Fire services want to find out what a walking robot can do at an incident: go up the stairs ahead of a crew, look round, turn valves, hold a hose, and bring air to someone who is trapped. A small workshop will build full-size humanoid robots for these trials, and the services' own technicians will maintain them. The robot walks on two legs, has two arms with fingered hands, and wears a standard firefighter's breathing set on its back. It must place each foot and hand freely in position and direction.

It works in smoke, dirt and water spray, but stays out of flames. Crews work beside it, so it needs a stop button and a radio stop, and it must get down under control before its drives lose power. Between trials it hangs from a gantry. This is a premium product: cost counts, but after function and repair.

| Need | Target or limit |
|---|---|
| Volume | 60 a year |
| Size when walking through doors | at most 1,900 mm high, 600 mm wide |
| Mass with breathing set, hands empty | at most 100 kg |
| Shoulder to fingertip | at least 650 mm |
| Load | 5 kg in each hand, carried hanging; held out level for short times |
| Stairs | risers up to 180 mm |
| Walking time | 3 h a charge; 72 V battery, to suit the chargers |
| Battery change | one person, 10 minutes |
| Stop | drives without power within 5 s |
| Breathing set | about 7 kg; cylinder 157 mm across, 500 mm long; back plate with four M5 holes, two 104 mm apart and two 124 mm apart, 167 mm higher |
| Other hand tools | four M5 threads on a 31.5 mm circle, 20 mm spigot (hole pattern of ISO 9409-1) |
| Gantry | two hooks |
| Water | splashes from any side |

## Design

**What a step costs**

The legs decide most of this robot, so I start with them. At the mass limit and with both hands full, 110 kg stands on one leg: 1,080 N. I size hips, knees and ankles for 1,250 N, which leaves 16 % for landing. Stepping down stairs can ask more, so frames and bearings must be worked out for that blow too.

The stairs set the knee. Thigh and shin measure 378 and 425 mm, so with a foot on a 180 mm riser the hip stands 803 - 180 = 623 mm above that ankle, and the knee lies 253 mm off the line between them. About 102 kg is above the knee: 102 x 9.81 x 0.253 = 253 N m. In the hip's roll axis, 70 kg of trunk and load hangs 110 mm inside the standing leg, and the other leg's 20 kg hangs 220 mm inside it, which asks 119 N m at every step.

A frameless motor of 3.2 N m, 8.9 at peak, through 32.3:1 at 92 % gives about 94 N m continuously and 262 at peak. I considered a 100:1 strain wave reducer. At the 450 degrees a second that I want for a quick recovery step, its motor would turn at 7,500 rpm, and its thin flexible cup would take every footfall. A two-stage planetary set needs 2,420 rpm. So hips and knees get eight equal planetary drives, 120 mm across and 92 long.

**Forty-three axes from few drives**

Free placing of a foot takes six axes. An arm gets seven, so that the elbow can still move aside while the hand stays in place. With three in the waist, two in the neck and six in each hand, that makes 43. The hands use small worm-geared servos. The other 31 are hollow joint modules of one pattern in four diameters: 120, 94, 70 and 54 mm. Arms, waist and neck move more slowly and take no footfalls directly, so they get 100:1 strain wave sets, which fit one stage into a short case.

Held out level, 5 kg acts 642 mm from the shoulder: 31 N m, and the arm's own 6 kg, at about 0.25 m, adds roughly 15. The shoulder gives 28 continuously and 57 at peak. The load gives the wrist 49 N x 0.2 m = 9.8 N m against 5.4 and 19. Both are short-time loads, as the brief allows. Shoulders and elbows have brakes of 0.5 N m on the motor side, 50 N m at the joint.

Each output runs in a crossed roller bearing, which takes the tilting moment. A link can therefore hold a drive by one cheek, and needs no second bearing across the joint. In the limbs, power and bus run through the middle of the modules, from driver board to driver board, so no limb cable hangs outside. Only the ankle drives' tubes stay empty, since no board lies beyond them.

**Hips and ankles**

With the yaw drive on top, the hip would need another 92 mm between trunk and leg. I put pitch first: the two pitch drives lie back to back on the pelvis, the roll drives stand behind them, and each yaw drive goes into the thigh, where there is length to spare.

With one drive on each ankle axis, a 94 mm drive's 68 N m would be too little. A 120 mm one, 75 mm above the floor, would reach 13 mm down into the foot, whose top lies at 28, and it would be swung at every step. I stack two 94 mm drives in the calf. Their 55 mm cranks work rods of 297 and 185 mm, which end 55 mm behind the ankle and 46 mm to each side. Both drives add up: 2 x 68 = 136 N m in pitch, and 136 x 46/55 = 114 in roll. The first holds 110 kg with its centre 126 mm ahead of the ankle, close to the toe's edge at 145.

At 50 degrees, the end of its travel, a crank's lever shrinks, and a rod carries 68 / (0.055 x cos 50) = 1,920 N. In the 6.2 mm thread relief that is 64 MPa. The longer 10 mm rod buckles only at about 11 kN.

**A trunk built round the battery**

72 V and 30 Ah, the label's figures, make 2.16 kWh. The pack measures 138 x 154 x 228 mm and weighs 9 kg, so it goes into the chest, between two side plates, two decks and a back plate. It shares a tray with the computer. The chest panel lifts off its magnets, the computer's leads are unplugged, four screws come out, and both slide forward off the battery's blind-mate socket. A pack loaded from behind would mean taking off the breathing set, whose plate is screwed through the back shell to the frame's back plate.

Legs and waist have no brakes; fifteen more would add mass and length. Instead, button or radio drops a relay that first tells the computer to crouch, and opens the main contactor 3 s later, whatever the computer does. A computer that fails could still drop the robot on the crew, so a second controller with its own inertial sensor must then balance it and bring it down. The leg and waist driver boards must also short their motors' windings when power goes, which makes the joints yield slowly but balances nothing. Whether it can still topple has to be tested on the gantry.

**Sixty a year**

Frames are milled from 7075-T6 plate, with 6061-T6 for the torso's sides and decks. Castings would need a pattern or die for each of 25 shapes, and a weaker alloy. Milling asks for round pocket corners and faces that a cutter can reach. Drive cases and rotor shafts are turned, so that their bearing seats run true. The ankle's cross, rods and heel shaft are of 42CrMo4 steel.

The covers come to about 40 different shapes. Moulds for them can't pay at this number, so they are nylon, printed in powder and painted, with 2.5 mm walls. This allows deep screw wells and undercuts without draft. Motors, reducers, bearings, servos, battery, computer, camera and breathing set are bought.

**Building and mending it**

Each drive is built and tested alone. The pitch drives go on the pelvis halves, which are joined and take the waist. Legs follow from the hip down, then the torso frame, the arms and the neck. The cable is threaded at each step, and the plug contacts click in afterwards. Covers go on joint by joint, on M3 screws, so a technician can bare one joint and leave most of the others closed.

**Check against the brief**

- Height: met, 1,686 mm.
- Width: 507 mm over the elbow caps, standing with the elbows bent 30 degrees. In a long stride the thighs come close to the hands, closer still with the wider knee covers, and arms lifted 24 degrees sideways are wider than 600 mm. Walking through a door with the arms held in is to be tested.
- Mass: 87 kg is an estimate, to be weighed.
- Reach: met, 740 mm.
- Load: the arm drives' peaks suffice, 57 N m against 46 at the shoulder, 19 against 9.8 at the wrist. The printed fingers' stress and creep must be worked out. How long an arm can hold 5 kg out is to be tested.
- Stairs: 253 N m at the mass limit, 221 at my estimate, against 262. At the limit that leaves under 4 % to speed the body upward, so the rear foot must push too. It is also far above the continuous rating. Climbing, and heating on a long flight, are to be tested. A knee that gives way would drop it on the crew behind, so it must climb leaning, with the weight 50 mm ahead of the ankle: 102 x 9.81 x 0.203 = 203 N m. It must also rest on straight legs before a motor overheats.
- Walking time: 2,160 Wh / 700 W = 3.1 h by the label, but 19 cells of 3.6 V and 30 Ah hold 2,052 Wh: 2.9 h, missed. The pack needs more capacity. The 700 W is an estimate; to be tested.
- Battery voltage: the 19 cells are full at 80 V, but many 72 V chargers go on to 84. I must ask where the services' stop; 84 V needs 20 cells, and a battery socket, fuse holder, main switch and charge socket rated above their present 80 V.
- Battery change: to be timed. The shoulder straps lap the panel's edges and are slackened first, and the tray moves to the fresh pack with four more screws.
- Stop: the contactor opens after 3 s. Whether the crouch is always finished by then is to be tested.
- Breathing set and tool flange: met, with a cylinder of 157 x 500 mm, M5 threads 104 and 124 mm apart, 167 mm between the pairs, and 7.4 kg; four holes on 31.5 mm round a 20 mm bore. With the set worn, a hip goes back only 35 degrees and the waist bends only 25 forward.
- Gantry: at the mass limit two M8 eyes carry 490 N each, against 140 kg allowed. The head overhangs them, so the slings need a spreader; to be tried. The 140 kg holds only for a fully seated collar; these overhang 13 mm hexagon posts, which must be made wider.
- Splashes: drives have lip seals and rubber lids, and the louvres fall outward before filter mats. The torso is open below its bare power board, which needs a splash guard. To be tested.
- Smoke and dirt: dense smoke blinds the stereo camera, so a thermal one must be added. Dirt in the open ankle joints is to be tested.
- Valves and hose: their torque and push are still to be asked, then checked against arms and balance.
- Cost: not costed.

The spot I trust least is the shin's single cheek at the knee. I estimate 186 MPa at a screw's counterbore at each step, and the alloy has no true fatigue limit: handbooks give about 160 for reversing load. A break would make the robot fall, so the 10 mm cheek must be thickened until the stress lies well below that, and the knee's cover widened with it. It goes on the fatigue rig first, with the hip bracket next. The ankle can't use its full pitch and roll together: at 40 degrees toes-up, 11 of its 20 degrees of roll remain, and the controller must hold that line. The hand's supply can't drive all six servos at full load without pauses, but their worm gears keep a grip without current.

The model that follows doesn't yet have the second controller, the shorted windings, the leaning climb with its rests on straight legs, the thicker cheek with its wider knee cover, the thermal camera, the splash guard, the wider lifting posts or the larger battery. All eight hold up its release to crews.

design.py (build123d, millimetres) builds the pieces and their assembly, and ends with product, the parts list, where each made piece names the folder of its shop programs. Part 1 of 5:

FILE: design.py
"""Full-size firefighting humanoid: 43 driven axes, milled frames under printed covers, and a breathing set.

The robot faces -y and its left side is +x. Pieces are drawn for the left side, about their joint's centre.
"""
import math
from collections import defaultdict
from dataclasses import dataclass
from functools import cache

from build123d import *


# ---------------------------------------------------------------- skeleton
ANKLE_Z, KNEE_Z, HIP_Z, SHOULDER_Z = 75, 500, 878, 1356
WAIST_Z, NECK_Z = 1072, 1520  # pitch axes
HIP_X, SHOULDER_X = 110, 202
UPPER_ARM, FOREARM, WRIST_GAP = 256, 186, 72  # shoulder to elbow, elbow to wrist pitch, wrist pitch to wrist roll
SHIN = KNEE_Z - ANKLE_Z
ELBOW_BEND, WRIST_TILT, FINGER_BEND, THUMB_SWING, THUMB_BEND = 30, {"left": 0, "right": -4}, 8, 35, 18

# ---------------------------------------------------------------- fits and fastenings
SLIP, BOND, PRESS, SHRINK = 0.04, 0.05, 0.03, 0.08  # play of a pilot and of a bonded seat; interference of a ground pin, and of a turned seat
LEAD_IN, KNURL = 0.4, 0.08  # chamfer; interference of a knurled seat
SUN_GRIP, SUN_FREE, SUN_GAP = 0.06, 0.3, 0.5  # a first sun's shank: interference in the rotor's hub, play under the journal, and the gap behind the teeth
RING_GRIP, RING_PLAY = 0.01, 0.02  # a rotor bearing's inner ring is pressed, which takes 0.007 of its C3 play of 0.011 or more; its outer ring has play
WALL, SEAM, BLUNT = 2.5, 0.2, 1  # covers: wall, half the gap between two halves, and the thickness at which an edge that runs out is cut off
COVER_SEAT, COVER_TAP, COVER_PAD = 2.5, 8.5, 11  # cover screws M3 x 8: plastic under the head, tapped hole, pad
COVER_ANGLES = (65, 115, 245, 295)  # cover screws round a link's foot
PITCH = {2: 0.4, 2.5: 0.45, 3: 0.5, 4: 0.7, 5: 0.8, 6: 1, 8: 1.25}
CLEAR = {2: 2.4, 2.5: 2.9, 3: 3.4, 4: 4.5, 5: 5.5, 6: 6.6, 8: 9}  # ISO 273, medium
HEAD = {2: 3.8, 2.5: 4.5, 3: 5.5, 4: 7, 5: 8.5, 6: 10, 8: 13}  # ISO 4762
KEY = {2: 1.5, 2.5: 2, 3: 2.5, 4: 3, 5: 4, 6: 5, 8: 6}
COUNTERBORE = {2.5: 5.6, 3: 6.5, 4: 8.2, 5: 9.6, 6: 11.2}
LENGTHS = (6, 8, 10, 12, 14, 16, 18, 20, 22, 25, 28, 30, 35, 40)
ENGAGE, FRONT_TAP, REAR_TAP = 1.6, 3.2, 3.8  # in diameters: the least thread that a case screw takes, and a housing's tapped holes
DOWEL_D, DOWEL_L = 4, 16  # ISO 2338; half of it stands in each of two frame pieces
DOWEL_SLOT = 1  # the second dowel of a pair stands in a slot that points at the first, and has this much travel

# The cores that run side by side through a joint: diameter, and place along and across the link's slot
CORES = {"wrist": ((3, 0, 0),), "arm": ((4, 0, 0),), "calf": ((4.5, 0, 0),), "leg": ((7, 0, 0),), "ankle": (),
         "neck": ((3, 0, -1), (1.8, 0, 1.5)), "head": ((1.8, 0, 1.5),), "waist": ((5, 0, 2.6), (5, 0, -2.6), (2, 2.6, 0), (2, -2.6, 0))}
HOLDERS = {"wrist": (5.6, 5.2, 18), "neck": (5.6, 5.2, 18), "head": (5.6, 5.2, 18), "arm": (6.6, 6.2, 24), "calf": (9.6, 8.4, 42), "leg": (9.6, 8.4, 42)}  # width, height, place in the slot
HOLDER_L, GROMMET_L, TUBE_SEAL_L = 8, 5, 4
TUBE_SEAL_OVER = 1.11  # a tube seal is larger than its bore, which squeezes its wall by 10 to 25 %


# ---------------------------------------------------------------- drives
@dataclass(frozen=True)
class Drive:
    """One size of hollow-shaft joint module. z = 0 is the output face; the module lies below it."""
    od: float
    length: float
    bolts: int  # case screws: count, thread, circle
    bolt: float
    circle: float
    out_bolts: int  # output screws: count, thread, circle
    out_bolt: float
    out_circle: float
    spigot: float  # pilot on the output
    race: float  # crossed roller bearing: roller circle and width
    bearing: float
    gear: float  # reducer: bore of its ring, width, thickness of its output plate
    reducer: float
    carrier: float
    stator: float  # motor: diameter, air gap diameter, rotor bore, stack, end winding
    air_gap: float
    rotor: float
    stack: float
    winding: float
    journal: float  # rotor bearings, 67 series: bore, outer diameter
    seat: float
    nose: float  # seat between the rotor shaft and the reducer's input
    tube: float  # cable tube, 1 mm wall
    brake: float  # width of the brake, if there is one
    plate: float  # thickness of the links' cheeks
    cable: float  # room for the limb's cable at this size
    lighten: float  # lightening holes in the wall

    name = property(lambda d: f"Drive {d.od}")
    front = property(lambda d: -d.bearing - d.reducer)  # housing's front face
    wall = property(lambda d: d.front + 0.5 - ROTOR_BEARING)  # back of its front wall
    core = property(lambda d: d.wall - 1 - d.winding)  # front of the stator's stack
    back = property(lambda d: d.core - d.stack - d.winding - 3 - WAVE_HIGH)  # housing's back face
    rear = property(lambda d: d.back + 1 + WAVE_HIGH)  # back of the rear rotor bearing
    sensor = property(lambda d: d.back - d.brake)  # where the encoders' room begins
    board = property(lambda d: d.sensor - 4.5)  # driver board's front face
    disc = property(lambda d: d.board + DISC_GAP)  # face of the rotor's code disc
    disc_d = property(lambda d: d.tail + 10.5)
    track_r = property(lambda d: d.disc_d / 2 - 2)  # the optical sensor lies under the disc's track
    magnet_d = property(lambda d: d.tube + 4)
    hall_r = property(lambda d: d.magnet_d / 2 + 2.2)  # the output's sensor lies beside the drive's only magnet ring
    recess = property(lambda d: d.stator + 2)  # room for the board, and pilot for the link
    ledge = property(lambda d: d.stator - 9)
    board_circle = property(lambda d: d.stator - 4)
    lead = property(lambda d: 2 + d.od // 40)  # motor lead
    lead_r = property(lambda d: max((d.ledge - d.lead) / 2 - 1.5, (d.seat + d.lead) / 2 + 2.5))
    tail = property(lambda d: d.journal - 0.5)
    dowel = property(lambda d: d.out_bolt - 1)
    seat_r = property(lambda d: (d.seat + RING_PLAY) / 2)
    journal_r = property(lambda d: (d.journal + RING_GRIP) / 2)
    wave_t = property(lambda d: round(d.seat / 4.5) / 20)  # wave washer: sheet, and free height for about 10 N
    wave_free = property(lambda d: round(WAVE_HIGH + d.seat / 30, 1))
    lid_t = property(lambda d: 2 if d.od > 100 else 1)
    relief_r = property(lambda d: d.recess / 2 - RELIEF[0] / 2 - 0.6)


ROTOR_BEARING, BOARD, PILOT = 4, 1.6, 1.2
WAVE_HIGH = 0.7  # fitted height of the wave washer behind the rear rotor bearing
DISC_GAP, DISC_T, MAGNET_SPAN = 2.7, 1.4, (0.2, 2.3)  # from the board to the code disc, its hub, and the magnet ring's faces above the board
RELIEF, LAND = (6, 0.8), 5  # width and depth of the cuts that leave the board on three lands, and a land's waist
LEG = Drive(120, 92, 8, 5, 110, 8, 6, 80, 64, 92, 13, 96, 24, 8, 100, 75, 62, 20, 5, 25, 32, 18, 14, 0, 10, 7, 7.5)
CALF = Drive(94, 72, 6, 4, 86, 6, 5, 52, 38, 64, 11, 72, 17, 6, 78, 58, 47, 13, 4.5, 20, 27, 18, 14, 0, 8, 8, 5.6)
ARM = Drive(70, 72, 6, 3, 63, 6, 4, 36, 24, 45, 10, 51, 13, 5, 56, 40, 31, 10, 4, 15, 21, 14, 10, 10, 6.5, 4, 0)
WRIST = Drive(54, 55, 4, 2.5, 47, 4, 3, 25, 16, 32, 8, 36, 11, 4, 40, 26, 18, 8, 3.5, 12, 18, 11, 8, 0, 5.5, 3, 0)
MOTOR_PADS = {120: (30, 15), 94: (26.2, 10.5), 70: (17.2, 7.5), 54: (14.05, 4.2)}  # on the driver boards: x and pitch
TAP_RUN, TAP_HIGH = ((0, 2.6), (-3, 15)), 2.6  # a waist board's lead from the main cores to its inlet, and its height above the board
PAD_HOLE = 1.75  # for the leads of the two large motors
BRAKE_D, BRAKE_LINING, BRAKE_CIRCLE = 45, 35, 33


@dataclass(frozen=True)
class Gearing:
    """A reducer in a drive, and what motor and reducer give at the joint: N m and degrees a second."""
    name: str
    drive: Drive
    suns: tuple  # of a planetary set's two stages, which share the ring: pitch diameter, face width, planets; module 0.5
    ratio: float
    rated: float
    peak: float
    speed: float
    grams: tuple  # ring, output, input, first carrier
    use: str
    way_out: tuple  # the cable's slot in the lid: its two centres along the link's slot, and its width
    shank: tuple = ()  # of a planetary set's first sun: diameter, and the length that is pressed into the rotor's hub

    planetary = property(lambda g: bool(g.suns))
    stages = property(lambda g: [1 + g.drive.gear / sun for sun, _, _ in g.suns])
    low = property(lambda g: g.drive.front + 2)  # back of the gears
    high = property(lambda g: -g.drive.bearing - g.drive.carrier - 1)  # their front
    tip = property(lambda g: g.low + g.suns[0][1] if g.suns else g.high)  # front of the input
    shaft_end = property(lambda g: g.low - SUN_GAP if g.suns else g.tip)  # front of the rotor shaft
    grip = property(lambda g: (g.drive.core - 1, g.drive.core - 1 - g.shank[1]))  # the shank's seat lies amid the hub, so that it swells neither journal
    shaft = property(lambda g: "Ankle rotor shaft" if g.use == "Ankle" else f"Rotor shaft {g.drive.od}")


LEG_GEAR = Gearing("Planetary 120", LEG, ((21, 4, 3), (20, 6.5, 4)), 32.3, 94, 262, 450, (330, 405, 22, 120), "Leg", (0, 9, 7.4), (LEG.nose, 14))  # 3.2 and 8.9 N m x 5.57 x 5.8 x 0.92
ANKLE_GEAR = Gearing("Planetary 94", CALF, ((21, 2.4, 3), (18, 3.8, 4)), 22.1, 24, 68, 600, (190, 175, 12, 48), "Ankle", (-7.5, 7.5, 5), (17, 9))  # 1.2 and 3.4 N m x 4.43 x 5 x 0.92
WAIST_GEAR = Gearing("Strain wave 94", CALF, (), 100, 67, 157, 180, (200, 130, 130), "Waist", (0, 4.5, 11.6))  # the reducer's own limits
ARM_GEAR = Gearing("Strain wave 70", ARM, (), 100, 28, 57, 264, (105, 58, 62), "Arm", (0, 4, 4.4))  # the reducer's own limits; the motor gives 0.44 N m x 100 x 0.7
WRIST_GEAR = Gearing("Strain wave 54", WRIST, (), 100, 5.4, 19, 300, (58, 24, 22), "Wrist", (0, 2.5, 5.6))  # the reducer's own limits
GEARINGS = (LEG_GEAR, ANKLE_GEAR, WAIST_GEAR, ARM_GEAR, WRIST_GEAR)


# ---------------------------------------------------------------- links but for the hips
# They are of 7075-T6, with sections for 0.6 of its yield under 262 N m and 1250 N at hip and knee, 157 N m at the waist and 57 N m at the shoulder.
@dataclass(frozen=True)
class Link:
    """A milled angle between two drives. Its cheek lies on a drive along x, its foot on one along z."""
    drive: Drive
    side: int  # 1: the cheek is on the output, at +x; -1: on the back, at -x
    cheek_r: float
    width: float
    way: int  # the foot lies above (1) or below (-1)
    reach: float  # from the axis to the foot's inner face
    thick: float
    foot_r: float
    foot_drive: Drive = None
    foot_on_output: bool = False
    offset: float = 0  # of the foot's centre along x
    covered: bool = True
    cheek: float = 0  # thickness, where the drive's usual one is too weak
    flare: float = 7.5  # radius between the cheek's disc and its web
    saddle: tuple = ()  # a pad that stiffens the cheek beside the drive: how far it stands out, where it begins and ends
    angles: tuple = COVER_ANGLES

    face = property(lambda k: k.side * k.drive.length / 2)
    plate = property(lambda k: k.cheek or k.drive.plate)
    outside = property(lambda k: k.face + k.side * k.plate)
    end = property(lambda k: k.way * (k.reach + k.thick))


SHOULDER_LINK = Link(ARM, -1, 35, 47, -1, 46, 7, 29, ARM, True, angles=(55, 105, 255, 305))
UPPER_ARM_LINK = Link(ARM, 1, 25, 36, -1, 45, 8, 35, ARM, cheek=9.2)
ELBOW_LINK = Link(ARM, -1, 35, 28, 1, UPPER_ARM + UPPER_ARM_LINK.end - ARM.length - 7, 7, 35, ARM, True, saddle=(14, 31, 56))
FOREARM_LINK = Link(ARM, 1, 25, 32, -1, 56, 9, 27, WRIST, cheek=9.2)
WRIST_FORK = Link(WRIST, 1, 18, 28, 1, FOREARM + FOREARM_LINK.end - WRIST.length - 6, 6, 27, WRIST, True, cheek=7.2)
HAND_LINK = Link(WRIST, 1, 18, 22, -1, 42, 6, 26)
NECK_BRACKET = Link(WRIST, -1, 27, 24, -1, 60, 6, 22, WRIST, True, covered=False)
HEAD_FRAME = Link(WRIST, 1, 18, 26, 1, 56, 7, 0, covered=False)
WAIST_SHIFT = 6  # the pitch drive lies this far to the left, to clear the roll drive's screws
WAIST_BRACKET = Link(CALF, -1, 47, 60, -1, 53, 9, 37.5, CALF, True, -WAIST_SHIFT, False, 14)
SPINE_BRACKET = Link(CALF, 1, 37, 64, -1, 58, 8, 47, CALF, False, -WAIST_SHIFT, False, 13.2)
HIP_BRACKET = Link(LEG, 1, 56, 104, -1, 75, 9, 60, LEG, False, -11, False)
HIP_ROLL_Y = -HIP_BRACKET.end + LEG.length / 2  # middle of the roll drive
HIP_YOKE = Link(LEG, 1, 50, 76, -1, 92, 10, 66, LEG, False, -HIP_ROLL_Y, False, 15.2)
THIGH_FRAME = Link(LEG, -1, 60, 48, 1, HIP_Z + HIP_YOKE.end - LEG.length - KNEE_Z - 10, 10, 52, LEG, True, cheek=8.5, flare=40, saddle=(16, 52, 88), angles=(20, *COVER_ANGLES, 340))
KNEE_ROOT, STRUT_ROOT = 3.2, 5.5  # fillets between the thigh's cheek and its foot
STRUT_RELIEF = 5  # the foot's bore runs on this far into the strut
ELBOW_BEAM, ELBOW_STEP = (-32, -22), 56  # the elbow link's beam in x, and the z where its cheek ends
WRIST_RIB, WRIST_RIB_W = (-43, -29), 9  # the rib that joins the wrist link's two plates
HAND_CIRCLE, HAND_PILOT = 31.5, 20  # ISO 9409-1-31.5-4-M5

# pelvis and hips
PELVIS_X = HIP_X - HIP_BRACKET.offset - LEG.length / 2  # back of a hip pitch drive
PELVIS_R, PELVIS_FLOOR, PELVIS_TOP, PELVIS_PAD = 64, 8, 52, (42, 58)
PELVIS_LUG, PELVIS_TIE = (14, 35, -74), (27, -66.5)
PELVIS_WINDOW, LUG_DOWEL = (34, 22), -67  # half of the hand holes before and behind the splitter, in x and z; z of the dowel between the halves
BASE_T, BASE_Y, BASE_BOLT, BASE_DOWEL = 8, 60, (33, 50), (8, 53)
DRUM_D, DRUM_L, DRUM_WALL, DRUM_LAND = 132, 55, 1.6, 6
YOKE_RIB, YOKE_RIB_T, YOKE_ROOT = ((HIP_YOKE.outside, 14), (-15, -DRUM_L), (HIP_YOKE.outside, -DRUM_L)), 8, 28  # the corner that is cut away
YOKE_CUP = 126  # bore of the drum round the yaw drive
YOKE_TUNNEL = 21  # the cable's slot is open up to this far from the cheek, and then runs on under the fillet

# shin, ankle and foot
KNEE_CHEEK_R, KNEE_TAPER, KNEE_CHEEK_L = 57, 75, 84  # the shin's cheek: its disc, and how far below the knee it has tapered to the frame's neck and ends
CALF_Z = (-128, -240)  # the two ankle drives, from the knee
CALF_R, CALF_PLATE, SHIN_X, SHIN_Y = 51, 7, 26, 28
CRANK, CRANK_T, CRANK_HUB, CRANK_EYE, CRANK_BOSS = 55, 8, 34, 10, (13, 3)
BALL_D, BALL_W, BALL_NECK, EYE_D, EYE_W, SHANK, SHANK_THREAD = 16, 16, 10.4, 22, 6.4, 36, 16
ROD_D, ROD_THREAD, ROD_RELIEF, ROD_IN, LOCK_NUT = 10, 21, (6.2, 2.5), 12, 4
CRANK_SWING = 50
HEEL_X, HEEL_SHAFT, HEEL_TAP = 46, 14, 19
ROD_X = CALF.length / 2 + CRANK_T + CRANK_BOSS[1] + BALL_W / 2
ROD_LENGTHS = tuple(round(math.hypot(SHIN + z, ROD_X - HEEL_X), 2) for z in CALF_Z)
CROSS, CROSS_PIN, NEEDLE_D, NEEDLE_W, THRUST = 30, 12, 16, 10, 0.9  # HK1210
NEEDLE_SEAT, CROSS_BORE = NEEDLE_D - PRESS, CROSS_PIN - PRESS  # reamed under size
EAR_IN, EAR_R, FORK_TOP = 16, 14, 36
SOLE_T, SOLE_TOP, ARCH = 5, 28 - ANKLE_Z, (-24, 26, 8)
TOE, HEEL, TOE_X, HEEL_W, FOOT_CORNER = -145, 95, 42, 47, 24
POST_X, POST_R = (18, 26), 12

# torso: its frame has the floor's z
SIDE_X, SIDE_T = SHOULDER_X + SHOULDER_LINK.end - ARM.length, 8
BACK_Y, BACK_T = -SPINE_BRACKET.end + CALF.length, 10
FRAME_FRONT, FRAME_LOW, FRAME_TOP = -66, 1146, NECK_Z + NECK_BRACKET.end - WRIST.length
DECK_T, TRAY_T, FLOOR_BACK = 8, 3, 94
BACK_BOLTS, BACK_DOWELS, TRAY_BOLTS, DECK_BOLTS = (1165, 1235, 1305, 1375), (1200, 1270), (1175, 1300), (-50, 15, 80)
LIFT_AT, LIFT_POST, EYE_BOLT = (61, 62), 30, (36, 20, 13)  # lifting eyes behind the neck, DIN 580 M8: ring, its hole and the collar, thread
BATTERY_SIZE, BATTERY_Y, BATTERY_BOLT = (137.6, 154, 228), 16, 61
DOCK_T, DOCK_Z, DOCK_END, DOCK_BOLTS, DOCK_PIN = 4, (1328, 1372), (11, 1364, 1387), ((99, 1369), (99, 1382)), (6, 12)  # the socket that the battery slides onto
HATCH, PEG_X, PEG_Z, PEG_Y, PEG_D, MAGNET = ((-80, 80), (1146, 1387)), 90, (1190, 1340), -98, 9, (6, 3)  # the battery's way out, and the chest panel's pegs
PEG_FIT, PEG_FREE = 9.4, 11  # one upper peg stands in a close hole and the other in a slot; the lower ones only carry their magnets
COMPUTER_SIZE, COMPUTER_Z, COMPUTER_BOLTS = (110, 28, 130), 1240, (96, 116)
POWER_SIZE, POWER_Z, POWER_BOLTS, POWER_STAND = (120, 110), 1265, (108, 98), 6
POWER_INLET, INLET_HOLE = (7, 29), 4.4  # the two supply leads are soldered into the power board: half their pitch, height above its middle, and their holes
CONTACTOR_AT, CONTACTOR_SIZE, CONTACTOR_BOLTS = (0, 1352), (44, 34, 36), 56
FUSE_AT, FUSE_SIZE, FUSE_BOLTS = (49, 1354), (18, 20, 34), 44
RELAY_AT, RELAY_SIZE, RELAY_BOLTS = (-38, 1165), (36, 26, 24), 48
LOOM_WINDOW = ((99, 121), (1312, 1360))
SPLITTER_SIZE, SPLITTER_BOLTS = (62, 34, 14), 52
FAN_AT, FAN, FAN_T, FAN_BOLTS = (104, 1240), 50, 15, 40
VENT_AT, VENT_SIZE, VENT_PITCH, VENT_SLOPE, FILTER_SIZE = (124, 96, 1244), (44, 3.5), 9, 30, (4, 52, 72)  # louvres that fall outward, with a mat behind them
PANEL_X, PANEL_Y, PANEL_Z, PANEL_DEEP = -100, 156, {"Main switch": 1360, "Stop button": 1310, "Charge socket": 1262}, 26  # on the back
PACK_BOLTS, PACK_Y, PACK_T = ((-52, 1185), (52, 1185), (-62, 1352), (62, 1352)), 161, 7
TANK_D, TANK_Y, TANK_Z, TANK_BAND = 157, 257, (1005, 1505), (1225, 1275)  # 6.8 litres
VALVE_Z, VALVE_D, HANDWHEEL, PORT_X = 969, 36, (40, 74, 44), 16
LIGHT_Z, LIGHT_SIZE = 1117, (88, 9)
SHELF_X, SHELF_Y = 33, (-82, 42)  # the head frame's shelf
RIM_SCREW_Y, RIM_ARM, RIM_RIB = -62, (-86, -80), (4, 7)  # the lugs that hold the visor's rim to it; width and depth of the rim's rib
CAMERA_Y, CAMERA_SIZE, CAMERA_BOLTS, SPEAKER_Y, SPEAKER_D = -70, (90, 25, 25), 45, 10, 36

# hand: z runs up the arm from the flange, +x is the back of the hand
KNUCKLES = ((-28.5, -97), (-9.5, -100), (9.5, -97), (28.5, -92))
THUMB_AT, THUMB_REACH = (0, -22, -34), 50
SERVO_X, SERVO_Y, SERVO_Z, SERVO_NOSE, SERVO_BOLT = 6.5, 7, (10, 38), 4, 22
HUB_R, HUB_Y, SQUARE = 2.8, 5.9, 3
HORN, HORN_W, HORN_T = 16, 6, 1.3  # the lever that takes a servo's torque into the nylon
HORN_PLAY = 0.15  # on each side of its square and its lever, in the printed seat; epoxy fills it
PHALANX, FINGERTIP, FINGER_X, FINGER_Y = 38, 40, 8, (6.1, 8.5)
LINK_ROOT, LINK_TIP, LINK_T, LINK_PIN, LINK_BOW = (4.4, -3.7), (-4.4, -3.7), 1.2, 2, (6.5, -2.4)
LINK_EYE = 2.2
HUB_BOARD, HUB_BOARD_AT, HUB_BOLTS = (40, 14), (1.5 - SERVO_X, 1, -50), 34
HUB_COIL_X, HUB_COIL_ROOM = -7.5, (13, 12, 5)  # the converter's coil: its place along the board, and its room under it in the palm
HUB_SOCKETS = (9, (-4.8, 2.2))  # where the servos' leads meet the hand board
HAND_SCREWS, HAND_SEAM, HAND_BASE, SERVO_SEAT = ((-30, -52), (29, -44)), 7, -15, 9.5

# ---------------------------------------------------------------- skin
# Rows: z, half width (or both x), front y, back y, front corner, back corner (a radius, or across and along), and how sharply the front corners are creased.
CAP_D = {"Shoulder": 68, "Elbow": 62, "Wrist": 56, "Knee": 100}
CAP_T, CAP_PIN, CAP_BOLTS = 1.8, 20, 90
HEAD_ROWS = ((-43, 13, -94, -70, 12, 12), (-35, 32, -102, -46, (31, 24), 28), (-20, 49, -106, 4, (48, 36), 44), (0, 59, -108, 52, (58, 42), 54),
             (30, 66, -110, 86, (65, 44), 56), (80, 68, -110, 96, (67, 44), 58), (113, 66, -106, 92, (65, 44), 58), (139, 57, -90, 72, (56, 44), 54),
             (157, 41, -64, 48, 38, 38), (166, 22, -38, 22, 20, 20))
HEAD_FULL, VISOR_Y, VISOR_LOW, VISOR_T, VISOR_GLUE = 0.62, -87, -24, 2.2, 0.15
FACE_LINE = ((-140, -38), (-96, -38, 12), (-79, -14, 30), (-75, 118, 30), (-46, 145, 30), (-8, 157), (-8, 190), (-140, 190))
EAR_Y, EAR_Z, EAR_X, EAR_CORNER = (-42, 52), (34, 129), 57, 28
NECK_HOLE = (-92, 58, 47)
SHROUD = ((58.5, 0), (53, 15), (49, 38), (47, 65))  # radius, height
SHROUD_LIP = (46, 48.7, 54, 0.4)  # bore, groove and lip, as radii, and its play on the torso's shells
TORSO_ROWS = ((1074, 118, -102, 154, (48, 28), 34), (1118, 125, -105, 155, (62, 28), 34), (1250, 136, -110, 155, (80, 30), 34), (1330, 145, -109, 155, (88, 32), 36),
              (1378, 146, -98, 155, (84, 30), 38), (1403, 141, -85, 153, (70, 28), 40), (1422, 122, -71, 134, 48, 46), (1434, 90, -63, 102, 46, 46))
PANEL_LINE = ((90, 1111, 14), (101, 1200, 200), (106, 1300, 200), (112, 1450), (55, 1450), (55, 1408, 5))
PANEL_COLLAR = (104, -65, 39)  # the panel ends short of the torso's top, in a blunt edge: half width, front y, corner
COLLAR_LINING = ((-68, 1422), (-60, 1434))  # the inside of the chest shell's wall under the collar, in y and z
PELVIS_BARREL, PELVIS_HALF = 68, 97
PELVIS_FRONT_ROWS = ((-83, 26, -48, 46, 18, 16), (-70, 42, -62, 56, 24, 18), (-40, 60, -65, 62, (40, 20), 14), (20, 88, -66, 66, (50, 16), 10),
                     (48, 84, -66, 66, (40, 14), 10), (66, 58, -66, 66, 16, 10), (84, 44, -58, 57, 30, 28), (102, 40, -53, 53, 38, 38))
PELVIS_BACK_ROWS = ((-83, 26, -48, 46, 18, 16), (-70, 42, -62, 56, 24, 18), (-40, 47, -65, 62, 20, 14), (20, 47, -66, 66, 16, 10),
                    (48, 47, -66, 66, 14, 8), (66, 47, -66, 66, 16, 8), (84, 44, -58, 57, 30, 28), (102, 40, -53, 53, 38, 38))
PELVIS_FACET = ((-49, 60, (-44, 41)), (-57, 60, (-44, 41)), (-70, 44, (-31, 28)))  # the bevelled flat on its front, at its root in the barrel, its foot and its face: y, half width, z
HIP_SWEEP = 62.5  # room for the hip roll drive at full extension
COLUMN_X, COLUMN_Y, COLUMN_Z, WAIST_CHEEK_X, WAIST_CHEEK_R = 43, -63, (-62, 22), 62, 48
THIGH_ROWS = ((-14, 58.6, -66, 30, (36, 22), 8, 1), (60, 58.6, -66, 30, (39, 28), 8, 1), (122, 58.8, -66, 32, (42, 33), 9, 1), (150, 61, -66, 45, (47, 40), 22, 1),
              (176, 65, -66, 63, 60, 56, 0.5), (192, 66, -66, 66, 66, 66, 0), (220, 66, -66, 66, 66, 66, 0))
THIGH_SLOT, THIGH_STUDS = (239, 187, 16, 4), (16, (76, 168))  # under the band: angle, z, length, height; y and z of the screws in the inner side
SHIN_SLOT, SHIN_STUD = (-49, 38, 3), -63  # in the shin's front: z, length and height of the slot, and z of the screw under it
KNEE_HUB, KNEE_X, KNEE_IN, KNEE_LIP, KNEE_WINDOW = 64, 61, 56.6, -12, 94
SHIN_ROWS = ((-392, 31, -34, 20, (20, 13), 4), (-330, 38, -48, 42, (24, 16), 4), (-286, 46.4, -59, 58, (26, 17), 4), (-240, 46.4, -65, 62, (25, 15), 4),
             (-150, 46.4, -68, 64, (27, 18), 4), (-80, 46.4, -69, 64, (28, 19), 4), (-27, 38, -68, 64, (26, 18), 4))
SHIN_TOP = ((-58, 0), (-50, -52, 10), (-33, -62), (-31, -87, 4), (20, -87, 20), (58, -108, 10), (59, -170, 20), (51, -200, 20), (56, -250, 30), (48, -286, 30),
            (30, -335, 30), (12, -392), (12, -400), (90, -400), (90, 0))
BULGE_R, BULGE_X, CRANK_WINDOW = (57, 46), 58, 54
TOE_ROWS = ((SOLE_TOP, TOE_X, TOE, 10, FOOT_CORNER, 6), (SOLE_TOP + 5, TOE_X - 2, TOE + 7, 6, FOOT_CORNER - 1, 6), (SOLE_TOP + 20, 31, -95, -6, 14, 6), (SOLE_TOP + 35, 21, -52, -18, 7, 5))
HEEL_ROWS = ((SOLE_TOP, HEEL_W, 28, HEEL, 8, FOOT_CORNER), (SOLE_TOP + 8, HEEL_W - 3, 30, HEEL - 3, 8, FOOT_CORNER - 2), (SOLE_TOP + 15, HEEL_W - 11, 34, HEEL - 10, 7, 16))
SHOULDER_ROWS = ((-52.5, (-45.3, 33.3), -32.5, 32.5, 10, 10), (-30, (-45.3, 33.3), -33, 33, 10, 10), (0, (-45.3, 33.3), -36, 36, 8, 8))
UPPER_ARM_ROWS = ((-124.3, 39, -39, 39, 39, 39), (-98, 39.5, -39, 39, 39, 39), (-72, 44, -39, 39, 33, 33), (-54, 48.2, -39, 39, 24, 24), (-38, 49.3, -37, 37, 16, 16), (0, 49.3, -38, 38, 14, 14))
ELBOW_ROWS = ((0, (-45.3, 33.3), -17.8, 36, 3.5, 8), (44, (-45.3, 33.3), -18, 36, 3.5, 12), (60, (-45.3, 33.3), -20, 37, 6, 18), (78, (-42, 33.3), -30, 38, 18, 28),
              (104, (-39, 38), -38.5, 39, 36, 38), (130.3, 39, -39, 39, 39, 39))
FOREARM_ROWS = ((-119.3, 39.8, -31.5, 31.5, 25, 25), (-96, 42.5, -31.5, 31.5, 23, 23), (-70, 47.5, -31.5, 32, 18, 18), (-54, 49.3, -31.5, 33, 14, 14), (0, 49.3, -35, 35, 14, 14))
WRIST_FORK_ROWS = ((0, 39.8, -28, 28, 11, 11), (36, 39.8, -30, 30, 14, 14), (65.3, 39.8, -31.5, 31.5, 25, 25))
WRIST_ROWS = ((-66, (-30, 24.8), -24.8, 35.8, 9, 6), (-47, (-35.8, 24.8), -24.8, 35.8, 9, 3), (-25, (-35.8, 24.8), -24.8, 35.8, 9, 3), (-6, (-35.8, 24.8), -24.8, 30, 9, 6))
HAND_FORK_ROWS = ((-62, 28, -27.5, 27.5, 27, 27), (-49, 37.5, -30.5, 30.5, 20, 20), (-34, 39.8, -29, 29, 12, 12), (0, 39.8, -28, 28, 11, 11))
PALM_ROWS = ((-91, (-12.5, 12), -40, 40, 8, 8), (-62, (-14, 14.5), -41, 41, 11, 11), (-34, (-15, 16), -34, 36, 13, 13), (-16, (-20, 20), -23, 24, 19, 19), (0, 22, -22, 22, 22, 22))
HUBS = {"Shoulder": 41, "Elbow": 38, "Wrist": 32}
BAND_T, ARM_BAND, THIGH_BAND, SHIN_BAND = 0.4, (-123, -101), (193, 219), (-346, -314)

# the breathing set: straps as x, y, z of the middle and the way their face looks
STRAP_W, STRAP_T = 50, 13
STRAP = (((45, 174.5, 1290), (0, 1, 0)), ((45, 174.5, 1318), (0, 1, 0)), ((47, 174.5, 1346), (0, 1, 0)), ((55, 174, 1380), (0, 1, 0)), ((76, 161, 1413), (0.05, 1, 0.7)), ((100, 117, 1433), (0.25, 0.3, 1)),
         ((118, 40, 1433), (0.6, 0, 1)), ((121, -38, 1432), (0.6, -0.35, 1)), ((123, -86, 1401), (0.45, -1, 0.55)), ((125, -106, 1330), (0.42, -1, 0.05)),
         ((123, -103, 1230), (0.6, -1, 0)), ((128, -93, 1139), (1, -1, 0)), ((135, -35, 1088), (1, 0, 0)), ((135, 70, 1100), (1, 0, 0)), ((130, 147, 1106), (1, 0.4, 0)),
         ((104, 171, 1106), (0.3, 1, 0)), ((76, 174.5, 1106), (0, 1, 0)), ((52, 174.5, 1106), (0, 1, 0)), ((28, 174.5, 1106), (0, 1, 0)))
STRAP_LOCK = (9.4, 9.65, 2)  # the adjuster on the chest: from where to where along the strap's points, and how far it stands out
STRAP_BOLTS, BELT_BOLTS = ((45, 1308), (48, 1106)), ((56, 1054),)
BELT_Z, BELT_X, BELT_Y, BELT_T, BELT_CORNER = (972, 1017), 150, (-132, PACK_Y), 4, (85, 70)
BELT_RISE, BELT_SLOPE = 60, (-70, 120)  # the belt climbs between these y, so that the hip roll drives swing up under its back
BELT_NUT = 9  # the length of its two riveted nuts
PAD_T, PAD_THIN = 12, (44, 153)  # the pad; it is thin behind the waist, within this x and from this y
# The pad from the side. Its soft lobes hang down to the hip drums and fold up on them when the waist rolls; its back is cut high
PAD_LINE = ((-100, 951, 30), (15, 951, 20), (35, 990, 30), (115, 1030, 60), (200, 1030), (200, 1072), (60, 1072, 60), (-100, 1044, 40))
BUCKLE_SIZE, GAUGE_AT, GAUGE_SIZE, GAUGE_NECK = (62, 9, 54), (168, -138, 976), (66, 46, 112), 190
HOSE_IN = 12  # how deep a hose goes into its fitting
PORTS = ((PORT_X, TANK_Y - 30, VALVE_Z + 13), (PORT_X, TANK_Y - 30, VALVE_Z - 13))
GAUGE_HOSE = (17, 6, ((168, -138, 1154), (168, -138, 1300, 150), (166, -108, 1438, 70), (140, 40, 1474, 220), (114, 197, 1446, 80), (104, 200, 1180, 600), (104, 227, 982, 50), (4, 227, 982)))
MASK_HOSE = (22, 12, ((166, -85, 1140), (166, -85, 1420, 78), (162, 90, 1440, 200), (140, 198, 1410, 56), (130, 203, 1160, 600), (128, 227, 956, 60), (4, 227, 956)))  # diameter, bore, corners
FITTINGS = {"Hose ring": (28, 16, (1192, 1268)), "Hose sleeve": (21, 52, (1319,))}  # diameter, length and heights on the gauge's hose


# ================================================================ features that many pieces share
UP = (Align.CENTER, Align.CENTER, Align.MIN)
X, Y, Z = Vector(1, 0, 0), Vector(0, 1, 0), Vector(0, 0, 1)
ADD, CUT, KEEP = Mode.ADD, Mode.SUBTRACT, Mode.INTERSECT
ACROSS = {"X": Plane.YZ, "Y": Plane.XZ, "Z": Plane.XY}  # sketches in (y, z), (x, z) and (x, y)
FAR = 500


def frame(origin, z=Z, x=None):
    return Plane(Vector(origin), x_dir=x, z_dir=z).location


def ring_of(at, circle, count, phase=0.5):
    """Places on a bolt circle; with the usual phase the x axis runs between two of them."""
    return [at * Rot(0, 0, (k + phase) * 360 / count) * Pos(circle / 2, 0, 0) for k in range(count)]


def pins(places, d, low, high, mode=ADD):
    """A cylinder on the z axis of each place."""
    with Locations(*[at * Pos(0, 0, low) for at in places]):
        Cylinder(d / 2, high - low, align=UP, mode=mode)


def block(xs, ys, zs, mode=ADD):
    with Locations(tuple(sum(span) / 2 for span in (xs, ys, zs))):
        Box(*[abs(b - a) for a, b in (xs, ys, zs)], mode=mode)


def outline(points):
    """A sketch through corners (u, v), or (u, v, radius) where they are rounded."""
    if sum(a[0] * b[1] - a[1] * b[0] for a, b in zip(points, [*points[1:], points[0]])) < 0:
        points = points[::-1]
    with BuildSketch() as sketch:
        Polygon(*[p[:2] for p in points], align=None)
        for p in points:
            if len(p) > 2:
                fillet(sketch.vertices().sort_by_distance((p[0], p[1], 0))[0], p[2])
    return sketch.sketch


def oblong(us, vs, radius):
    return outline([(u, v, radius) for u, v in ((us[0], vs[0]), (us[1], vs[0]), (us[1], vs[1]), (us[0], vs[1]))])


def both_sides(points):
    """The right half of a symmetric outline, with its left half."""
    return [*points, *[(-p[0], *p[1:]) for p in points[::-1]]]


def blended(discs, bars, radius):
    """Discs (u, v, r) and bars (outlines) as one sketch, with a radius in every hollow corner."""
    with BuildSketch() as sketch:
        for u, v, r in discs:
            with Locations((u, v)):
                Circle(r)
        for bar in bars:
            add(outline(bar))
        corners = [Vector(p[:2]) for bar in bars for p in bar]
        meets = [v for v in sketch.vertices() if any(abs(math.hypot(v.X - u, v.Y - w) - r) < 1e-4 for u, w, r in discs) and all((Vector(v) - c).length > 1e-4 for c in corners)]
        hollow = [v for v in meets if any(e.geom_type == GeomType.LINE and e.distance_to(v) < 1e-4 for e in sketch.edges())]
        if hollow and radius:
            fillet(hollow, radius)
    return sketch.sketch


def slab(axis, sketch, span, mode=ADD):
    """Extrudes a sketch along an axis, from one coordinate to the other."""
    way = {"X": X, "Y": Y, "Z": Z}[axis]
    extrude(Pos(way * min(span)) * (ACROSS[axis] * sketch), amount=abs(span[1] - span[0]), dir=way, mode=mode)


def slots(places, length, width, low, high):
    """Milled slots that start on the z axis of each place and run along its x."""
    with BuildSketch(mode=Mode.PRIVATE) as slot:
        with Locations((length / 2, 0)):
            SlotCenterToCenter(length, width)
    extrude([at * Pos(0, 0, low) * slot.sketch.face() for at in places], amount=high - low, mode=CUT)


def chamfered(points):
    """A turned outline (r, z), with the corners (r, z, size) broken."""
    out = []
    for before, p, after in zip([points[-1], *points], points, [*points[1:], points[0]]):
        for q in (before, after) if len(p) > 2 else (None,):
            share = p[2] / math.dist(p[:2], q[:2]) if q else 0
            out.append(tuple(a + share * (b - a) for a, b in zip(p[:2], q or p)))
    return out


def turned(points, mode=ADD, at=Location()):
    revolve(at * (Plane.XZ * outline(chamfered(points))), Axis(at.position, Plane(at).z_dir), mode=mode)


def lead_ins(places, d):
    """Chamfers the mouth of a bore; the z axis of each place points out of it."""
    with Locations(*[at * Pos(0, 0, -LEAD_IN) for at in places]):
        Cone(d / 2, d / 2 + LEAD_IN, LEAD_IN, align=UP, mode=CUT)


def tube_of(bore, d, low, high, edge=0.3):
    return [(bore / 2, low, edge), (d / 2, low, edge), (d / 2, high, edge), (bore / 2, high, edge)]


def ring(bore, d, low, high, edge=0.3):
    with BuildPart() as part:
        turned(tube_of(bore, d, low, high, edge))
    return part.part


def right_hand(piece):
    """The same piece for the right side."""
    with BuildPart() as part:
        add(mirror(piece, Plane.XZ, mode=Mode.PRIVATE))
    return part.part


# ---------------------------------------------------------------- lofted skins
def corner_edges(a, c, b, full, crease):
    """The corner c, rounded from a to b; a creased one is two flatter curves that meet at an angle."""
    p, q = a + (c - a) * full, b + (c - b) * full
    if crease is None:
        return [Edge.make_bezier(a, p, q, b)]
    ridge = (a + b + (p + q) * 3) / 8
    ridge += (c - ridge) * crease / 4
    before, after = (((end + near * 2 + far) / 4) * (1 - crease) + ((end + near) / 4 + ridge / 2) * crease for end, near, far in ((a, p, q), (b, q, p)))
    return [Edge.make_bezier(a, (a + p) / 2, before, ridge), Edge.make_bezier(ridge, after, (b + q) / 2, b)]


def section(full, z, x0, x1, y0, y1, fx, fy, bx, by, crease=None):
    """A rounded oblong at height z; full is 0.55 for corners that are quarter ellipses, more for fuller ones."""
    flat = min(3, (x1 - x0) / 12)  # the least that is left between two corners
    fx, bx = (max(min(r, (x1 - x0 - flat) / 2), 0.4) for r in (fx, bx))
    fy, by = (max(r * min(1, (y1 - y0 - flat) / (fy + by)), 0.4) for r in (fy, by))
    corners = [((x1 - fx, y0), (x1, y0), (x1, y0 + fy)), ((x1, y1 - by), (x1, y1), (x1 - bx, y1)), ((x0 + bx, y1), (x0, y1), (x0, y1 - by)), ((x0, y0 + fy), (x0, y0), (x0 + fx, y0))]
    corners = [[Vector(*p, z) for p in corner] for corner in corners]
    edges = []
    for (a, c, b), following, sharp in zip(corners, [*corners[1:], corners[0]], (crease, None, None, crease)):
        edges += [*corner_edges(a, c, b, full, sharp), Edge.make_line(b, following[0])]
    return Wire(edges)


def faired(rows, count=200):
    """Many rows at even steps, on curves that pass through the given ones and never overshoot them."""
    pair = lambda v, sign=1: v if isinstance(v, tuple) else (sign * v, v)
    rows = [(z, *pair(x, -1), y0, y1, *pair(f), *pair(b), *crease) for z, x, y0, y1, f, b, *crease in rows]
    steps = [math.hypot(b[0] - a[0], max(abs(v - u) for u, v in zip(a[1:5], b[1:5]))) for a, b in zip(rows, rows[1:])]
    rates = [[(v - u) / h for u, v in zip(a, b)] for a, b, h in zip(rows, rows[1:], steps)]
    slopes = [rates[0], *([2 * p * q / (p + q) if p * q > 0 else 0 for p, q in zip(a, b)] for a, b in zip(rates, rates[1:])), rates[-1]]
    out = []
    for i in range(count + 1):
        s, k = i * sum(steps) / count, 0
        while k < len(steps) - 1 and s > steps[k]:
            s, k = s - steps[k], k + 1
        t, h = s / steps[k], steps[k]
        out.append([(1 + 2 * t) * (1 - t) ** 2 * a + t * (1 - t) ** 2 * h * p + t * t * (3 - 2 * t) * b + t * t * (t - 1) * h * q for a, b, p, q in zip(rows[k], rows[k + 1], slopes[k], slopes[k + 1])])
    return out


@cache
def body(rows, wall=0.0, shut=(False, False), full=0.5523):
    """A smooth solid through rows. With a wall: the room inside it, which runs past an end that is not shut. A negative wall grows it."""
    fine, moved = faired(rows), []
    for a, row, b in zip([fine[0], *fine], fine, [*fine[1:], fine[-1]]):
        inward = [wall * math.hypot(1, (b[i] - a[i]) / (b[0] - a[0])) for i in range(1, 5)]
        moved.append([row[0], *[v + w * sign for v, w, sign in zip(row[1:5], inward, (1, -1, 1, -1))], *[r - wall for r in row[5:9]], *row[9:]])
    moved = [r for r in moved if rows[0][0] + wall * shut[0] - 1e-6 <= r[0] <= rows[-1][0] - wall * shut[1] + 1e-6]
    count = 2 * len(rows) + 2
    picked = [moved[round(k * (len(moved) - 1) / count)] for k in range(count + 1)]
    for k, way in ((0, -1), (-1, 1)):
        if wall > 0 and not shut[k]:
            picked[k] = [picked[k][0] + way * 0.3, *picked[k][1:]]
    return Solid.make_loft([section(full, *r) for r in picked])


def puck(r, low, high, edges=(0, 0), at=frame((0, 0, 0), X, Y)):
    """A drum about x with rounded ends."""
    with BuildPart() as part:
        rim = [(r, z, edge) if edge else (r, z) for z, edge in zip((low, high), edges)]
        revolve(at * (Plane.XZ * outline([(0, low), *rim, (0, high)])), Axis(at.position, Plane(at).z_dir))
    return part.part


def screw_holes(screws):
    pins(screws, CLEAR[3], -1, 3, CUT)
    pins(screws, 6.6, COVER_SEAT, 95, CUT)


def hollow(outer, rooms, screws=()):
    """The outer bodies less the rooms inside, with a pad and a sunk hole for each cover screw."""
    with BuildPart() as room:
        for solid in rooms:
            add(solid)
        if screws:
            pins(screws, COVER_PAD, 1.2, 90, CUT)
    with BuildPart() as shell:
        for solid in outer:
            add(solid)
        add(room.part, mode=CUT)
        if screws:
            pins(screws, 7, 0, 1.5)
            screw_holes(screws)
    return shell.part


def half(shell, axis, way, at=0):
    with BuildPart() as part:
        add(shell)
        spans = {k: (-4 * FAR, 4 * FAR) for k in "XYZ"} | {axis: (at + way * SEAM, way * FAR)}
        block(*spans.values(), mode=KEEP)
    return part.part


# ================================================================ drives
def case_screw(d):
    """Length of the screws that hold the output bearing and the reducer to the housing."""
    return max(n for n in LENGTHS if n <= -1.3 - d.bolt - d.front + 2.3 * d.bolt)


def case_bolts(d, z):
    return ring_of(Pos(0, 0, z), d.circle, d.bolts)


def lightening(d):
    return [at for k in (-1, 0, 1) for at in ring_of(Rot(0, 0, k * 360 / d.bolts / 4), d.circle, d.bolts, 0)]

def housing_outline(d):
    r, bore, spigot = d.od / 2, (d.stator + BOND) / 2, (d.gear - SLIP) / 2
    return [(d.seat / 2 - 1, d.front + 1.5), (spigot, d.front + 1.5, LEAD_IN), (spigot, d.front), (r, d.front, LEAD_IN), (r, d.back, LEAD_IN),
            (d.stator / 2 + 0.5, d.back, LEAD_IN), (d.stator / 2 + 0.5, d.back + 2.5), (bore, d.back + 3.3), (bore, d.core), (d.stator / 2 - 1.5, d.core),
            (d.stator / 2 - 1.5, d.wall), (d.seat_r, d.wall, LEAD_IN), (d.seat_r, d.front + 0.5), (d.seat / 2 - 1, d.front + 0.5)]


def make_housing(d):
    with BuildPart() as part:
        turned(housing_outline(d))
        pins(case_bolts(d, d.front), d.bolt, -FRONT_TAP * d.bolt, 0, CUT)
        pins(case_bolts(d, d.back), d.bolt, 0, REAR_TAP * d.bolt, CUT)
        if d.lighten:
            pins(lightening(d), d.lighten, d.back, d.front, CUT)
    return part.part


def shield_outline(d):
    r, spigot, hub, top = d.od / 2, (d.stator + 1 + SHRINK) / 2, d.seat / 2 + 2, d.rear + ROTOR_BEARING
    return [(d.seat_r, top, LEAD_IN), (hub, top, LEAD_IN), (hub, d.back + 2), (spigot, d.back + 2, LEAD_IN), (spigot, d.back), (r, d.back, LEAD_IN),
            (r, -d.length, LEAD_IN), (d.recess / 2, -d.length, 0.3), (d.recess / 2, d.board), (d.ledge / 2, d.board, 0.3), (d.ledge / 2, d.back),
            (d.seat / 2 - 1, d.back), (d.seat / 2 - 1, d.back + 1), (d.seat_r, d.back + 1)]


def board_bolts(d, z):
    return ring_of(frame((0, 0, z), -Z, X), d.board_circle, 3, 0.5)


def brake_bolts(z):
    return ring_of(Pos(0, 0, z), BRAKE_CIRCLE, 3)


def reliefs(d):
    """The arcs between the board's three lands: first angle and sweep, in degrees."""
    spare = math.degrees(math.asin((RELIEF[0] + LAND) / 2 / d.relief_r))
    return [(120 * k - 60 + spare, 120 - 2 * spare) for k in range(3)]


def make_shield(d):
    with BuildPart() as part:
        turned(shield_outline(d))
        with BuildSketch(Plane.XY.offset(d.board)):
            for start, sweep in reliefs(d):
                SlotArc(Edge.make_circle(d.relief_r, start_angle=start, end_angle=start + sweep), RELIEF[0])
        extrude(amount=RELIEF[1], mode=CUT)
        if d.brake:
            pins(brake_bolts(d.back), CLEAR[2.5], 0, 2, CUT)
        pins(case_bolts(d, 0), CLEAR[d.bolt], -d.length, d.back, CUT)
        pins(board_bolts(d, d.board), 2, -7.5, 0, CUT)
        pins([Pos(d.lead_r, 0, 0)], d.lead + 0.6, d.back - 1, d.back + 3, CUT)  # the motor's leads
        if d.lighten:
            pins(lightening(d), d.lighten - 1.2, -d.length, d.back, CUT)
    return part.part


def shaft_front(g, bore):
    """From the bore to the front journal: a socket with a floor for the first sun's shank, or a knurled nose for the wave generator."""
    d = g.drive
    if g.planetary:
        (mouth, floor), r, free = g.grip, g.shank[0] / 2, (g.shank[0] + SUN_FREE) / 2
        return [(bore, floor), (r, floor), (r, mouth), (free, mouth + LEAD_IN), (free, g.shaft_end, 0.3), (d.journal_r, g.shaft_end, 0.2)]
    nose = (d.nose + KNURL) / 2
    return [(bore, g.shaft_end), (nose, g.shaft_end, 0.3), (nose, g.low), (d.journal_r, g.low, 0.2)]


def shaft_outline(g):
    d = g.drive
    bore, seat, collar, tail = d.tube / 2 + 0.5, (d.rotor - BOND) / 2, d.journal / 2 + 1, (d.tail - BOND) / 2
    low, shoulder = d.core - d.stack - 1, d.rear + ROTOR_BEARING
    return [*shaft_front(g, bore), (d.journal_r, d.wall), (collar, d.wall), (collar, d.core + 2.5),
            (d.rotor / 2 + 1.5, d.core + 2.5, 0.3), (d.rotor / 2 + 1.5, d.core + 1), (seat, d.core + 1), (seat, low, LEAD_IN), (collar, low), (collar, shoulder),
            (d.journal_r, shoulder), (d.journal_r, d.rear - 0.5), (tail, d.rear - 0.8), (tail, d.disc, 0.3), (bore, d.disc)]


def make_rotor_shaft(g):
    d = g.drive
    with BuildPart() as part:
        turned(shaft_outline(g))
        if d.lighten:
            pins(ring_of(Location(), (d.rotor + d.journal + 2) / 2, 8), (d.rotor - d.journal) / 2 - 6, d.back, d.front, CUT)
    return part.part


def tube_span(d):
    """It ends flush with the back of the board, and keeps the cable off the board's edge."""
    return d.board - BOARD, 3 - d.bearing


def make_cable_tube(d):
    with BuildPart() as part:
        pins([Location()], d.tube, *tube_span(d))
        pins([Location()], d.tube - 2, *tube_span(d), CUT)
    return part.part


def make_driver_board(d):
    """The bare board; its top, with the power stage, looks away from the motor."""
    with BuildPart() as part:
        Cylinder(d.recess / 2 - 0.3, BOARD, align=UP)
        pins([Location()], d.tube + 1, 0, BOARD, CUT)
        pins(ring_of(Location(), d.board_circle, 3), 2.2, 0, BOARD, CUT)
        if d.od > ARM.od:
            x, pitch = MOTOR_PADS[d.od]
            pins([Pos(x, y, 0) for y in (-pitch, 0, pitch)], PAD_HOLE, 0, BOARD, CUT)
    return part.part


def rollers(d):
    """Middle and half height of the row of crossed rollers."""
    return -(d.bearing + 2) / 2, (d.bearing - 4) / 2 - 0.6


def make_output_inner(d):
    r, (z, h), bore = d.race / 2 - 0.25, rollers(d), d.spigot / 2 - 1.5
    with BuildPart() as part:
        turned([(bore, PILOT), (d.spigot / 2 - SLIP / 2, PILOT, 0.3), (d.spigot / 2 - SLIP / 2, 0), (r, 0, 0.3), (r, z + h), (r + h, z), (r, z - h), (r, -d.bearing), (bore, -d.bearing, 0.3)])
        pins(ring_of(Location(), d.out_circle, d.out_bolts), CLEAR[d.out_bolt], -d.bearing, 0, CUT)
        pins([Pos(-d.out_circle / 2, 0, 0)], d.dowel, 0, 3)
    return part.part


def make_output_outer(d):
    r, (z, h), rebate = d.race / 2, rollers(d), (d.circle - HEAD[d.bolt]) / 2 - 0.3
    with BuildPart() as part:
        turned([(r + 2.5, -1), (rebate, -1), (rebate, -1.3 - d.bolt), (d.od / 2, -1.3 - d.bolt, LEAD_IN), (d.od / 2, -d.bearing, LEAD_IN), (d.gear / 2 + 2, -d.bearing),
                (d.gear / 2 + 2, 1 - d.bearing), (r, 1 - d.bearing), (r, z - h), (r + h, z), (r, z + h), (r, -3), (r + 2.5, -3)])
        pins(case_bolts(d, 0), CLEAR[d.bolt], -d.bearing, 0, CUT)
    return part.part


def make_lip_seal(d):
    r = d.race / 2
    with BuildPart() as part:
        turned([(r + 2.5, -1), (r + 2.5, -3), (r + 1.5, -3), (r + 1.5, -1.8), (r - 0.25, -2.6), (r - 0.25, -2.1), (r + 1, -1)])
    return part.part


def make_reducer_ring(g):
    d = g.drive
    with BuildPart() as part:
        turned([(d.gear / 2, 0.9 - d.bearing), (d.gear / 2 + 2 - SLIP / 2, 0.9 - d.bearing, 0.3), (d.gear / 2 + 2 - SLIP / 2, -d.bearing), (d.od / 2, -d.bearing, LEAD_IN),
                (d.od / 2, d.front, LEAD_IN), (d.gear / 2, d.front, LEAD_IN)])
        pins(case_bolts(d, 0), CLEAR[d.bolt], d.front, 0, CUT)
    return part.part


def planets(g, stage, low, carrier):
    """A stage's planets at their pitch diameter, on pins from the carrier above them."""
    sun, face, count = g.suns[stage]
    places = ring_of(Location(), (g.drive.gear + sun) / 2, count, 0)
    pins(places, 6, low, carrier)
    pins(places, (g.drive.gear - sun) / 2 - 0.3, low, low + face)


def make_reducer_output(g):
    """The second carrier with its planets, or the flexspline; the teeth aren't drawn."""
    d = g.drive
    top, low, bore, r = -d.bearing, -d.bearing - d.carrier, (d.tube + BOND) / 2, d.gear / 2 - 0.3
    hub = [(bore, low), (bore, top + 3), (d.spigot / 2 - 1.5, top + 3, 0.3), (d.spigot / 2 - 1.5, top), (d.race / 2 - 0.5, top)]
    with BuildPart() as part:
        if g.planetary:
            turned([*hub, (d.race / 2 - 0.5, low)])
            planets(g, 1, g.high - g.suns[1][1], low)
        else:
            turned([*hub, (d.race / 2 - 0.5, top - 1.5), (r, top - 1.5, 0.4), (r, g.low), (r - 0.5, g.low), (r - 0.5, top - 2), (d.race / 2 - 0.5, top - 2), (d.race / 2 - 0.5, low)])
        pins(ring_of(Location(), d.out_circle, d.out_bolts), d.out_bolt, low - 0.8 * g.planetary, top, CUT)
    return part.part


def make_first_carrier(g):
    """The first stage's carrier with its planets, in one with the second stage's sun."""
    d, (sun, face, _) = g.drive, g.suns[1]
    bore, rim, low, high = d.tube / 2 + 0.5, (d.gear + g.suns[0][0]) / 4 + 5, g.tip + 0.3, g.high - face - 0.3
    with BuildPart() as part:
        turned([(bore, low), (rim, low), (rim, high), (sun / 2, high), (sun / 2, g.high, 0.3), (bore, g.high)])
        planets(g, 0, g.low, low)
    return part.part


def make_reducer_input(g):
    """The first sun, or the wave generator with the gap between its races.

    The sun is cut on its own hollow shank of case-hardened steel, whose end has a straight knurl that is ground over its crests.
    """
    d = g.drive
    r = d.gear / 2 - 1
    with BuildPart() as part:
        if g.planetary:
            (mouth, floor), bore, pitch = g.grip, d.tube / 2 + 0.5, g.suns[0][0] / 2
            neck, knurl = g.shank[0] / 2, (g.shank[0] + SUN_GRIP) / 2
            turned([(bore, floor), (knurl, floor, LEAD_IN), (knurl, mouth), (neck, mouth), (neck, g.low), (pitch, g.low, 0.3), (pitch, g.tip, 0.3), (bore, g.tip, 0.3)])
        else:
            turned(tube_of(d.nose, 2 * r, g.low, g.tip))
            turned(tube_of(1.6 * r, 1.84 * r, g.tip - 1.2, g.tip + 1, 0.1), CUT)
    return part.part


def make_stator(d):
    inner, outer, low = d.air_gap / 2, d.stator / 2, d.core - d.stack
    with BuildPart() as part:
        turned([(inner, d.core), (inner + 0.8, d.core), (inner + 0.8, d.core + d.winding, 1), (outer - 2.3, d.core + d.winding, 1), (outer - 2.3, d.core), (outer, d.core, 0.3),
                (outer, low), (outer - 2.3, low), (outer - 2.3, low - d.winding, 1), (inner + 0.8, low - d.winding, 1), (inner + 0.8, low), (inner, low)])
    return part.part


def make_rotor(d):
    return ring(d.rotor, d.air_gap - 1, d.core - d.stack - 1, d.core + 1)


def make_ball_bearing(d, outer):
    """One ring of a rotor bearing, standing on z = 0; the balls are a ridge on the inner ring."""
    r, mid, ball = (d.journal + d.seat) / 4, ROTOR_BEARING / 2, 0.7
    track, edge = r + (0.2 if outer else 0), d.seat / 2 if outer else d.journal / 2
    with BuildPart() as part:
        turned([(edge, 0, 0.3), (track, 0), (track, mid - ball), (track + ball, mid), (track, mid + ball), (track, ROTOR_BEARING), (edge, ROTOR_BEARING, 0.3)])
    return part.part


def make_wave_washer(d):
    """Three waves, at their fitted height."""
    rise, turns = (WAVE_HIGH - d.wave_t) / 2, [math.radians(a) for a in range(0, 360, 10)]
    rims = [Edge.make_spline([(r * math.cos(a), r * math.sin(a), rise + rise * math.cos(3 * a)) for a in turns], periodic=True) for r in (d.seat / 2 - 1.2, d.seat / 2 - 0.15)]
    with BuildPart() as part:
        extrude(Face.make_surface_from_curves(*rims), amount=d.wave_t, dir=Z)
    return part.part


def make_code_disc(d):
    """The rotor's angle is read by light, so that no field but the output ring's reaches the output's sensor."""
    return ring(d.tail, d.disc_d, d.disc, d.disc + DISC_T, 0.2)


def make_output_magnet(d):
    return ring(d.tube + BOND, d.magnet_d, *[d.board + z for z in MAGNET_SPAN], 0.2)


def make_brake_body(d=ARM):
    """Coil, springs and the two plates that grip the disc."""
    with BuildPart() as part:
        turned(tube_of(d.tail + 5.6, BRAKE_D, d.sensor + 0.2, d.back))
        turned(tube_of(d.tail + 4, BRAKE_LINING + 1, d.sensor + 1.5, d.sensor + 3.1, 0.1), CUT)
        slots([Pos(d.lead_r, 0, 0)], 5, d.lead + 0.6, d.sensor, d.back)  # the motor's leads
        tapped(brake_bolts(d.back), 2.5, 5)
    return part.part


def make_brake_disc(d=ARM):
    """The friction disc and its hub, which is pressed on the rotor shaft."""
    with BuildPart() as part:
        turned(tube_of(d.tail - BOND - PRESS, d.tail + 5, d.sensor + 0.2, d.back - 2))
        turned(tube_of(d.tail + 4, BRAKE_LINING, d.sensor + 1.7, d.sensor + 2.9, 0.1))
    return part.part


def make_lid(g):
    """Closes the back of a drive against water and fingers, under the link's pilot."""
    d, (first, last, width) = g.drive, g.way_out
    with BuildPart() as part:
        with BuildSketch():
            Circle((d.recess - BOND) / 2)
            with Locations(((first + last) / 2, 0)):
                SlotCenterToCenter(last - first, width, mode=CUT)
        extrude(amount=d.lid_t)
    return part.part


def make_tube_seal(d, cores):
    """Closes a drive's tube round the cable."""
    r = (d.tube / 2 - 1) * TUBE_SEAL_OVER
    with BuildPart() as part:
        turned([(0, 0), (r, 0, 0.4), (r, TUBE_SEAL_L, 0.4), (0, TUBE_SEAL_L)])
        for size, x, y in CORES[cores]:
            pins([Pos(x, y, 0)], size, 0, TUBE_SEAL_L, CUT)
    return part.part


# ================================================================ frames
@dataclass(frozen=True)
class Seat:
    """Where a drive is bolted to a link. at: z points from the drive into the link, x along the cable's slot."""
    at: Location
    drive: Drive
    output: bool
    thick: float
    sunk: bool = True
    slot: float = 0

    bolt = property(lambda s: s.drive.out_bolt if s.output else s.drive.bolt)
    head = property(lambda s: s.thick - (s.bolt + 0.2) * s.sunk)  # where the heads bear

    def bolts(self):
        d = self.drive
        return ring_of(self.at, d.out_circle, d.out_bolts) if self.output else ring_of(self.at, d.circle, d.bolts)

    def moved(self, place):
        return Seat(place(self.at), self.drive, self.output, self.thick, self.sunk, self.slot)


def flange(seat, pilot=True, open_rim=True, lead_in=True, webbed=False):
    """Pilot, dowel hole, screw holes and cable slot of a seat. webbed: the two screws beside the slot lie in a wide web."""
    d, at = seat.drive, seat.at
    if seat.output:
        pins([at], d.spigot, 0, seat.thick, CUT)
        if lead_in:
            lead_ins([at * Rot(180, 0, 0)], d.spigot)
        pins([at * Pos(-d.out_circle / 2, 0, 0)], d.dowel + 0.1, 0, seat.thick, CUT)
    else:
        if pilot:
            turned([(0, 0), (0, -PILOT), ((d.recess - SLIP) / 2, -PILOT, LEAD_IN), ((d.recess - SLIP) / 2, 0)], at=at)
        pins([at], d.spigot, -PILOT, seat.thick, CUT)
    pins(seat.bolts(), CLEAR[seat.bolt], 0, seat.thick, CUT)
    if seat.sunk and open_rim and not seat.output:
        slots(seat.bolts()[1:-1] if webbed else seat.bolts(), HEAD[seat.bolt] * 0.8, COUNTERBORE[seat.bolt], seat.head, seat.thick)
    if seat.sunk:
        pins(seat.bolts(), COUNTERBORE[seat.bolt], seat.head, seat.thick, CUT)
    if seat.slot:
        slots([at], seat.slot, d.cable + 2.6, -PILOT * (not seat.output), seat.thick + 3)


def cap_screws(at):
    """The two screws of a hip cap."""
    return ring_of(at, CAP_BOLTS, 2)


def tapped(places, size=3, depth=COVER_TAP):
    pins(places, size, -depth, 0, CUT)


def dowel_holes(places, depth):
    """Blind and reamed; they end in the drill's point."""
    pins(places, DOWEL_D, -depth, 0, CUT)
    with Locations(*[at * Pos(0, 0, -depth) * Rot(180, 0, 0) for at in places]):
        Cone(DOWEL_D / 2, 0, 0.3 * DOWEL_D, align=UP, mode=CUT)


def dowel_pair(first, second, thick):
    """A reamed hole and a slot through a plate that lies on the z side of the two places."""
    line = (second.position - first.position).normalized()
    pins([first], DOWEL_D, 0, thick, CUT)
    slots([frame(second.position - line * DOWEL_SLOT / 2, Plane(second).z_dir, line)], DOWEL_SLOT, DOWEL_D + SLIP, 0, thick)


def cheek_seat(k):
    slot = {ELBOW_LINK: ELBOW_STEP + 12, THIGH_FRAME: k.reach - 22}.get(k, k.reach - 1)
    return Seat(frame((k.face, 0, 0), X * k.side, Z * k.way), k.drive, k.side > 0, k.plate, True, slot)
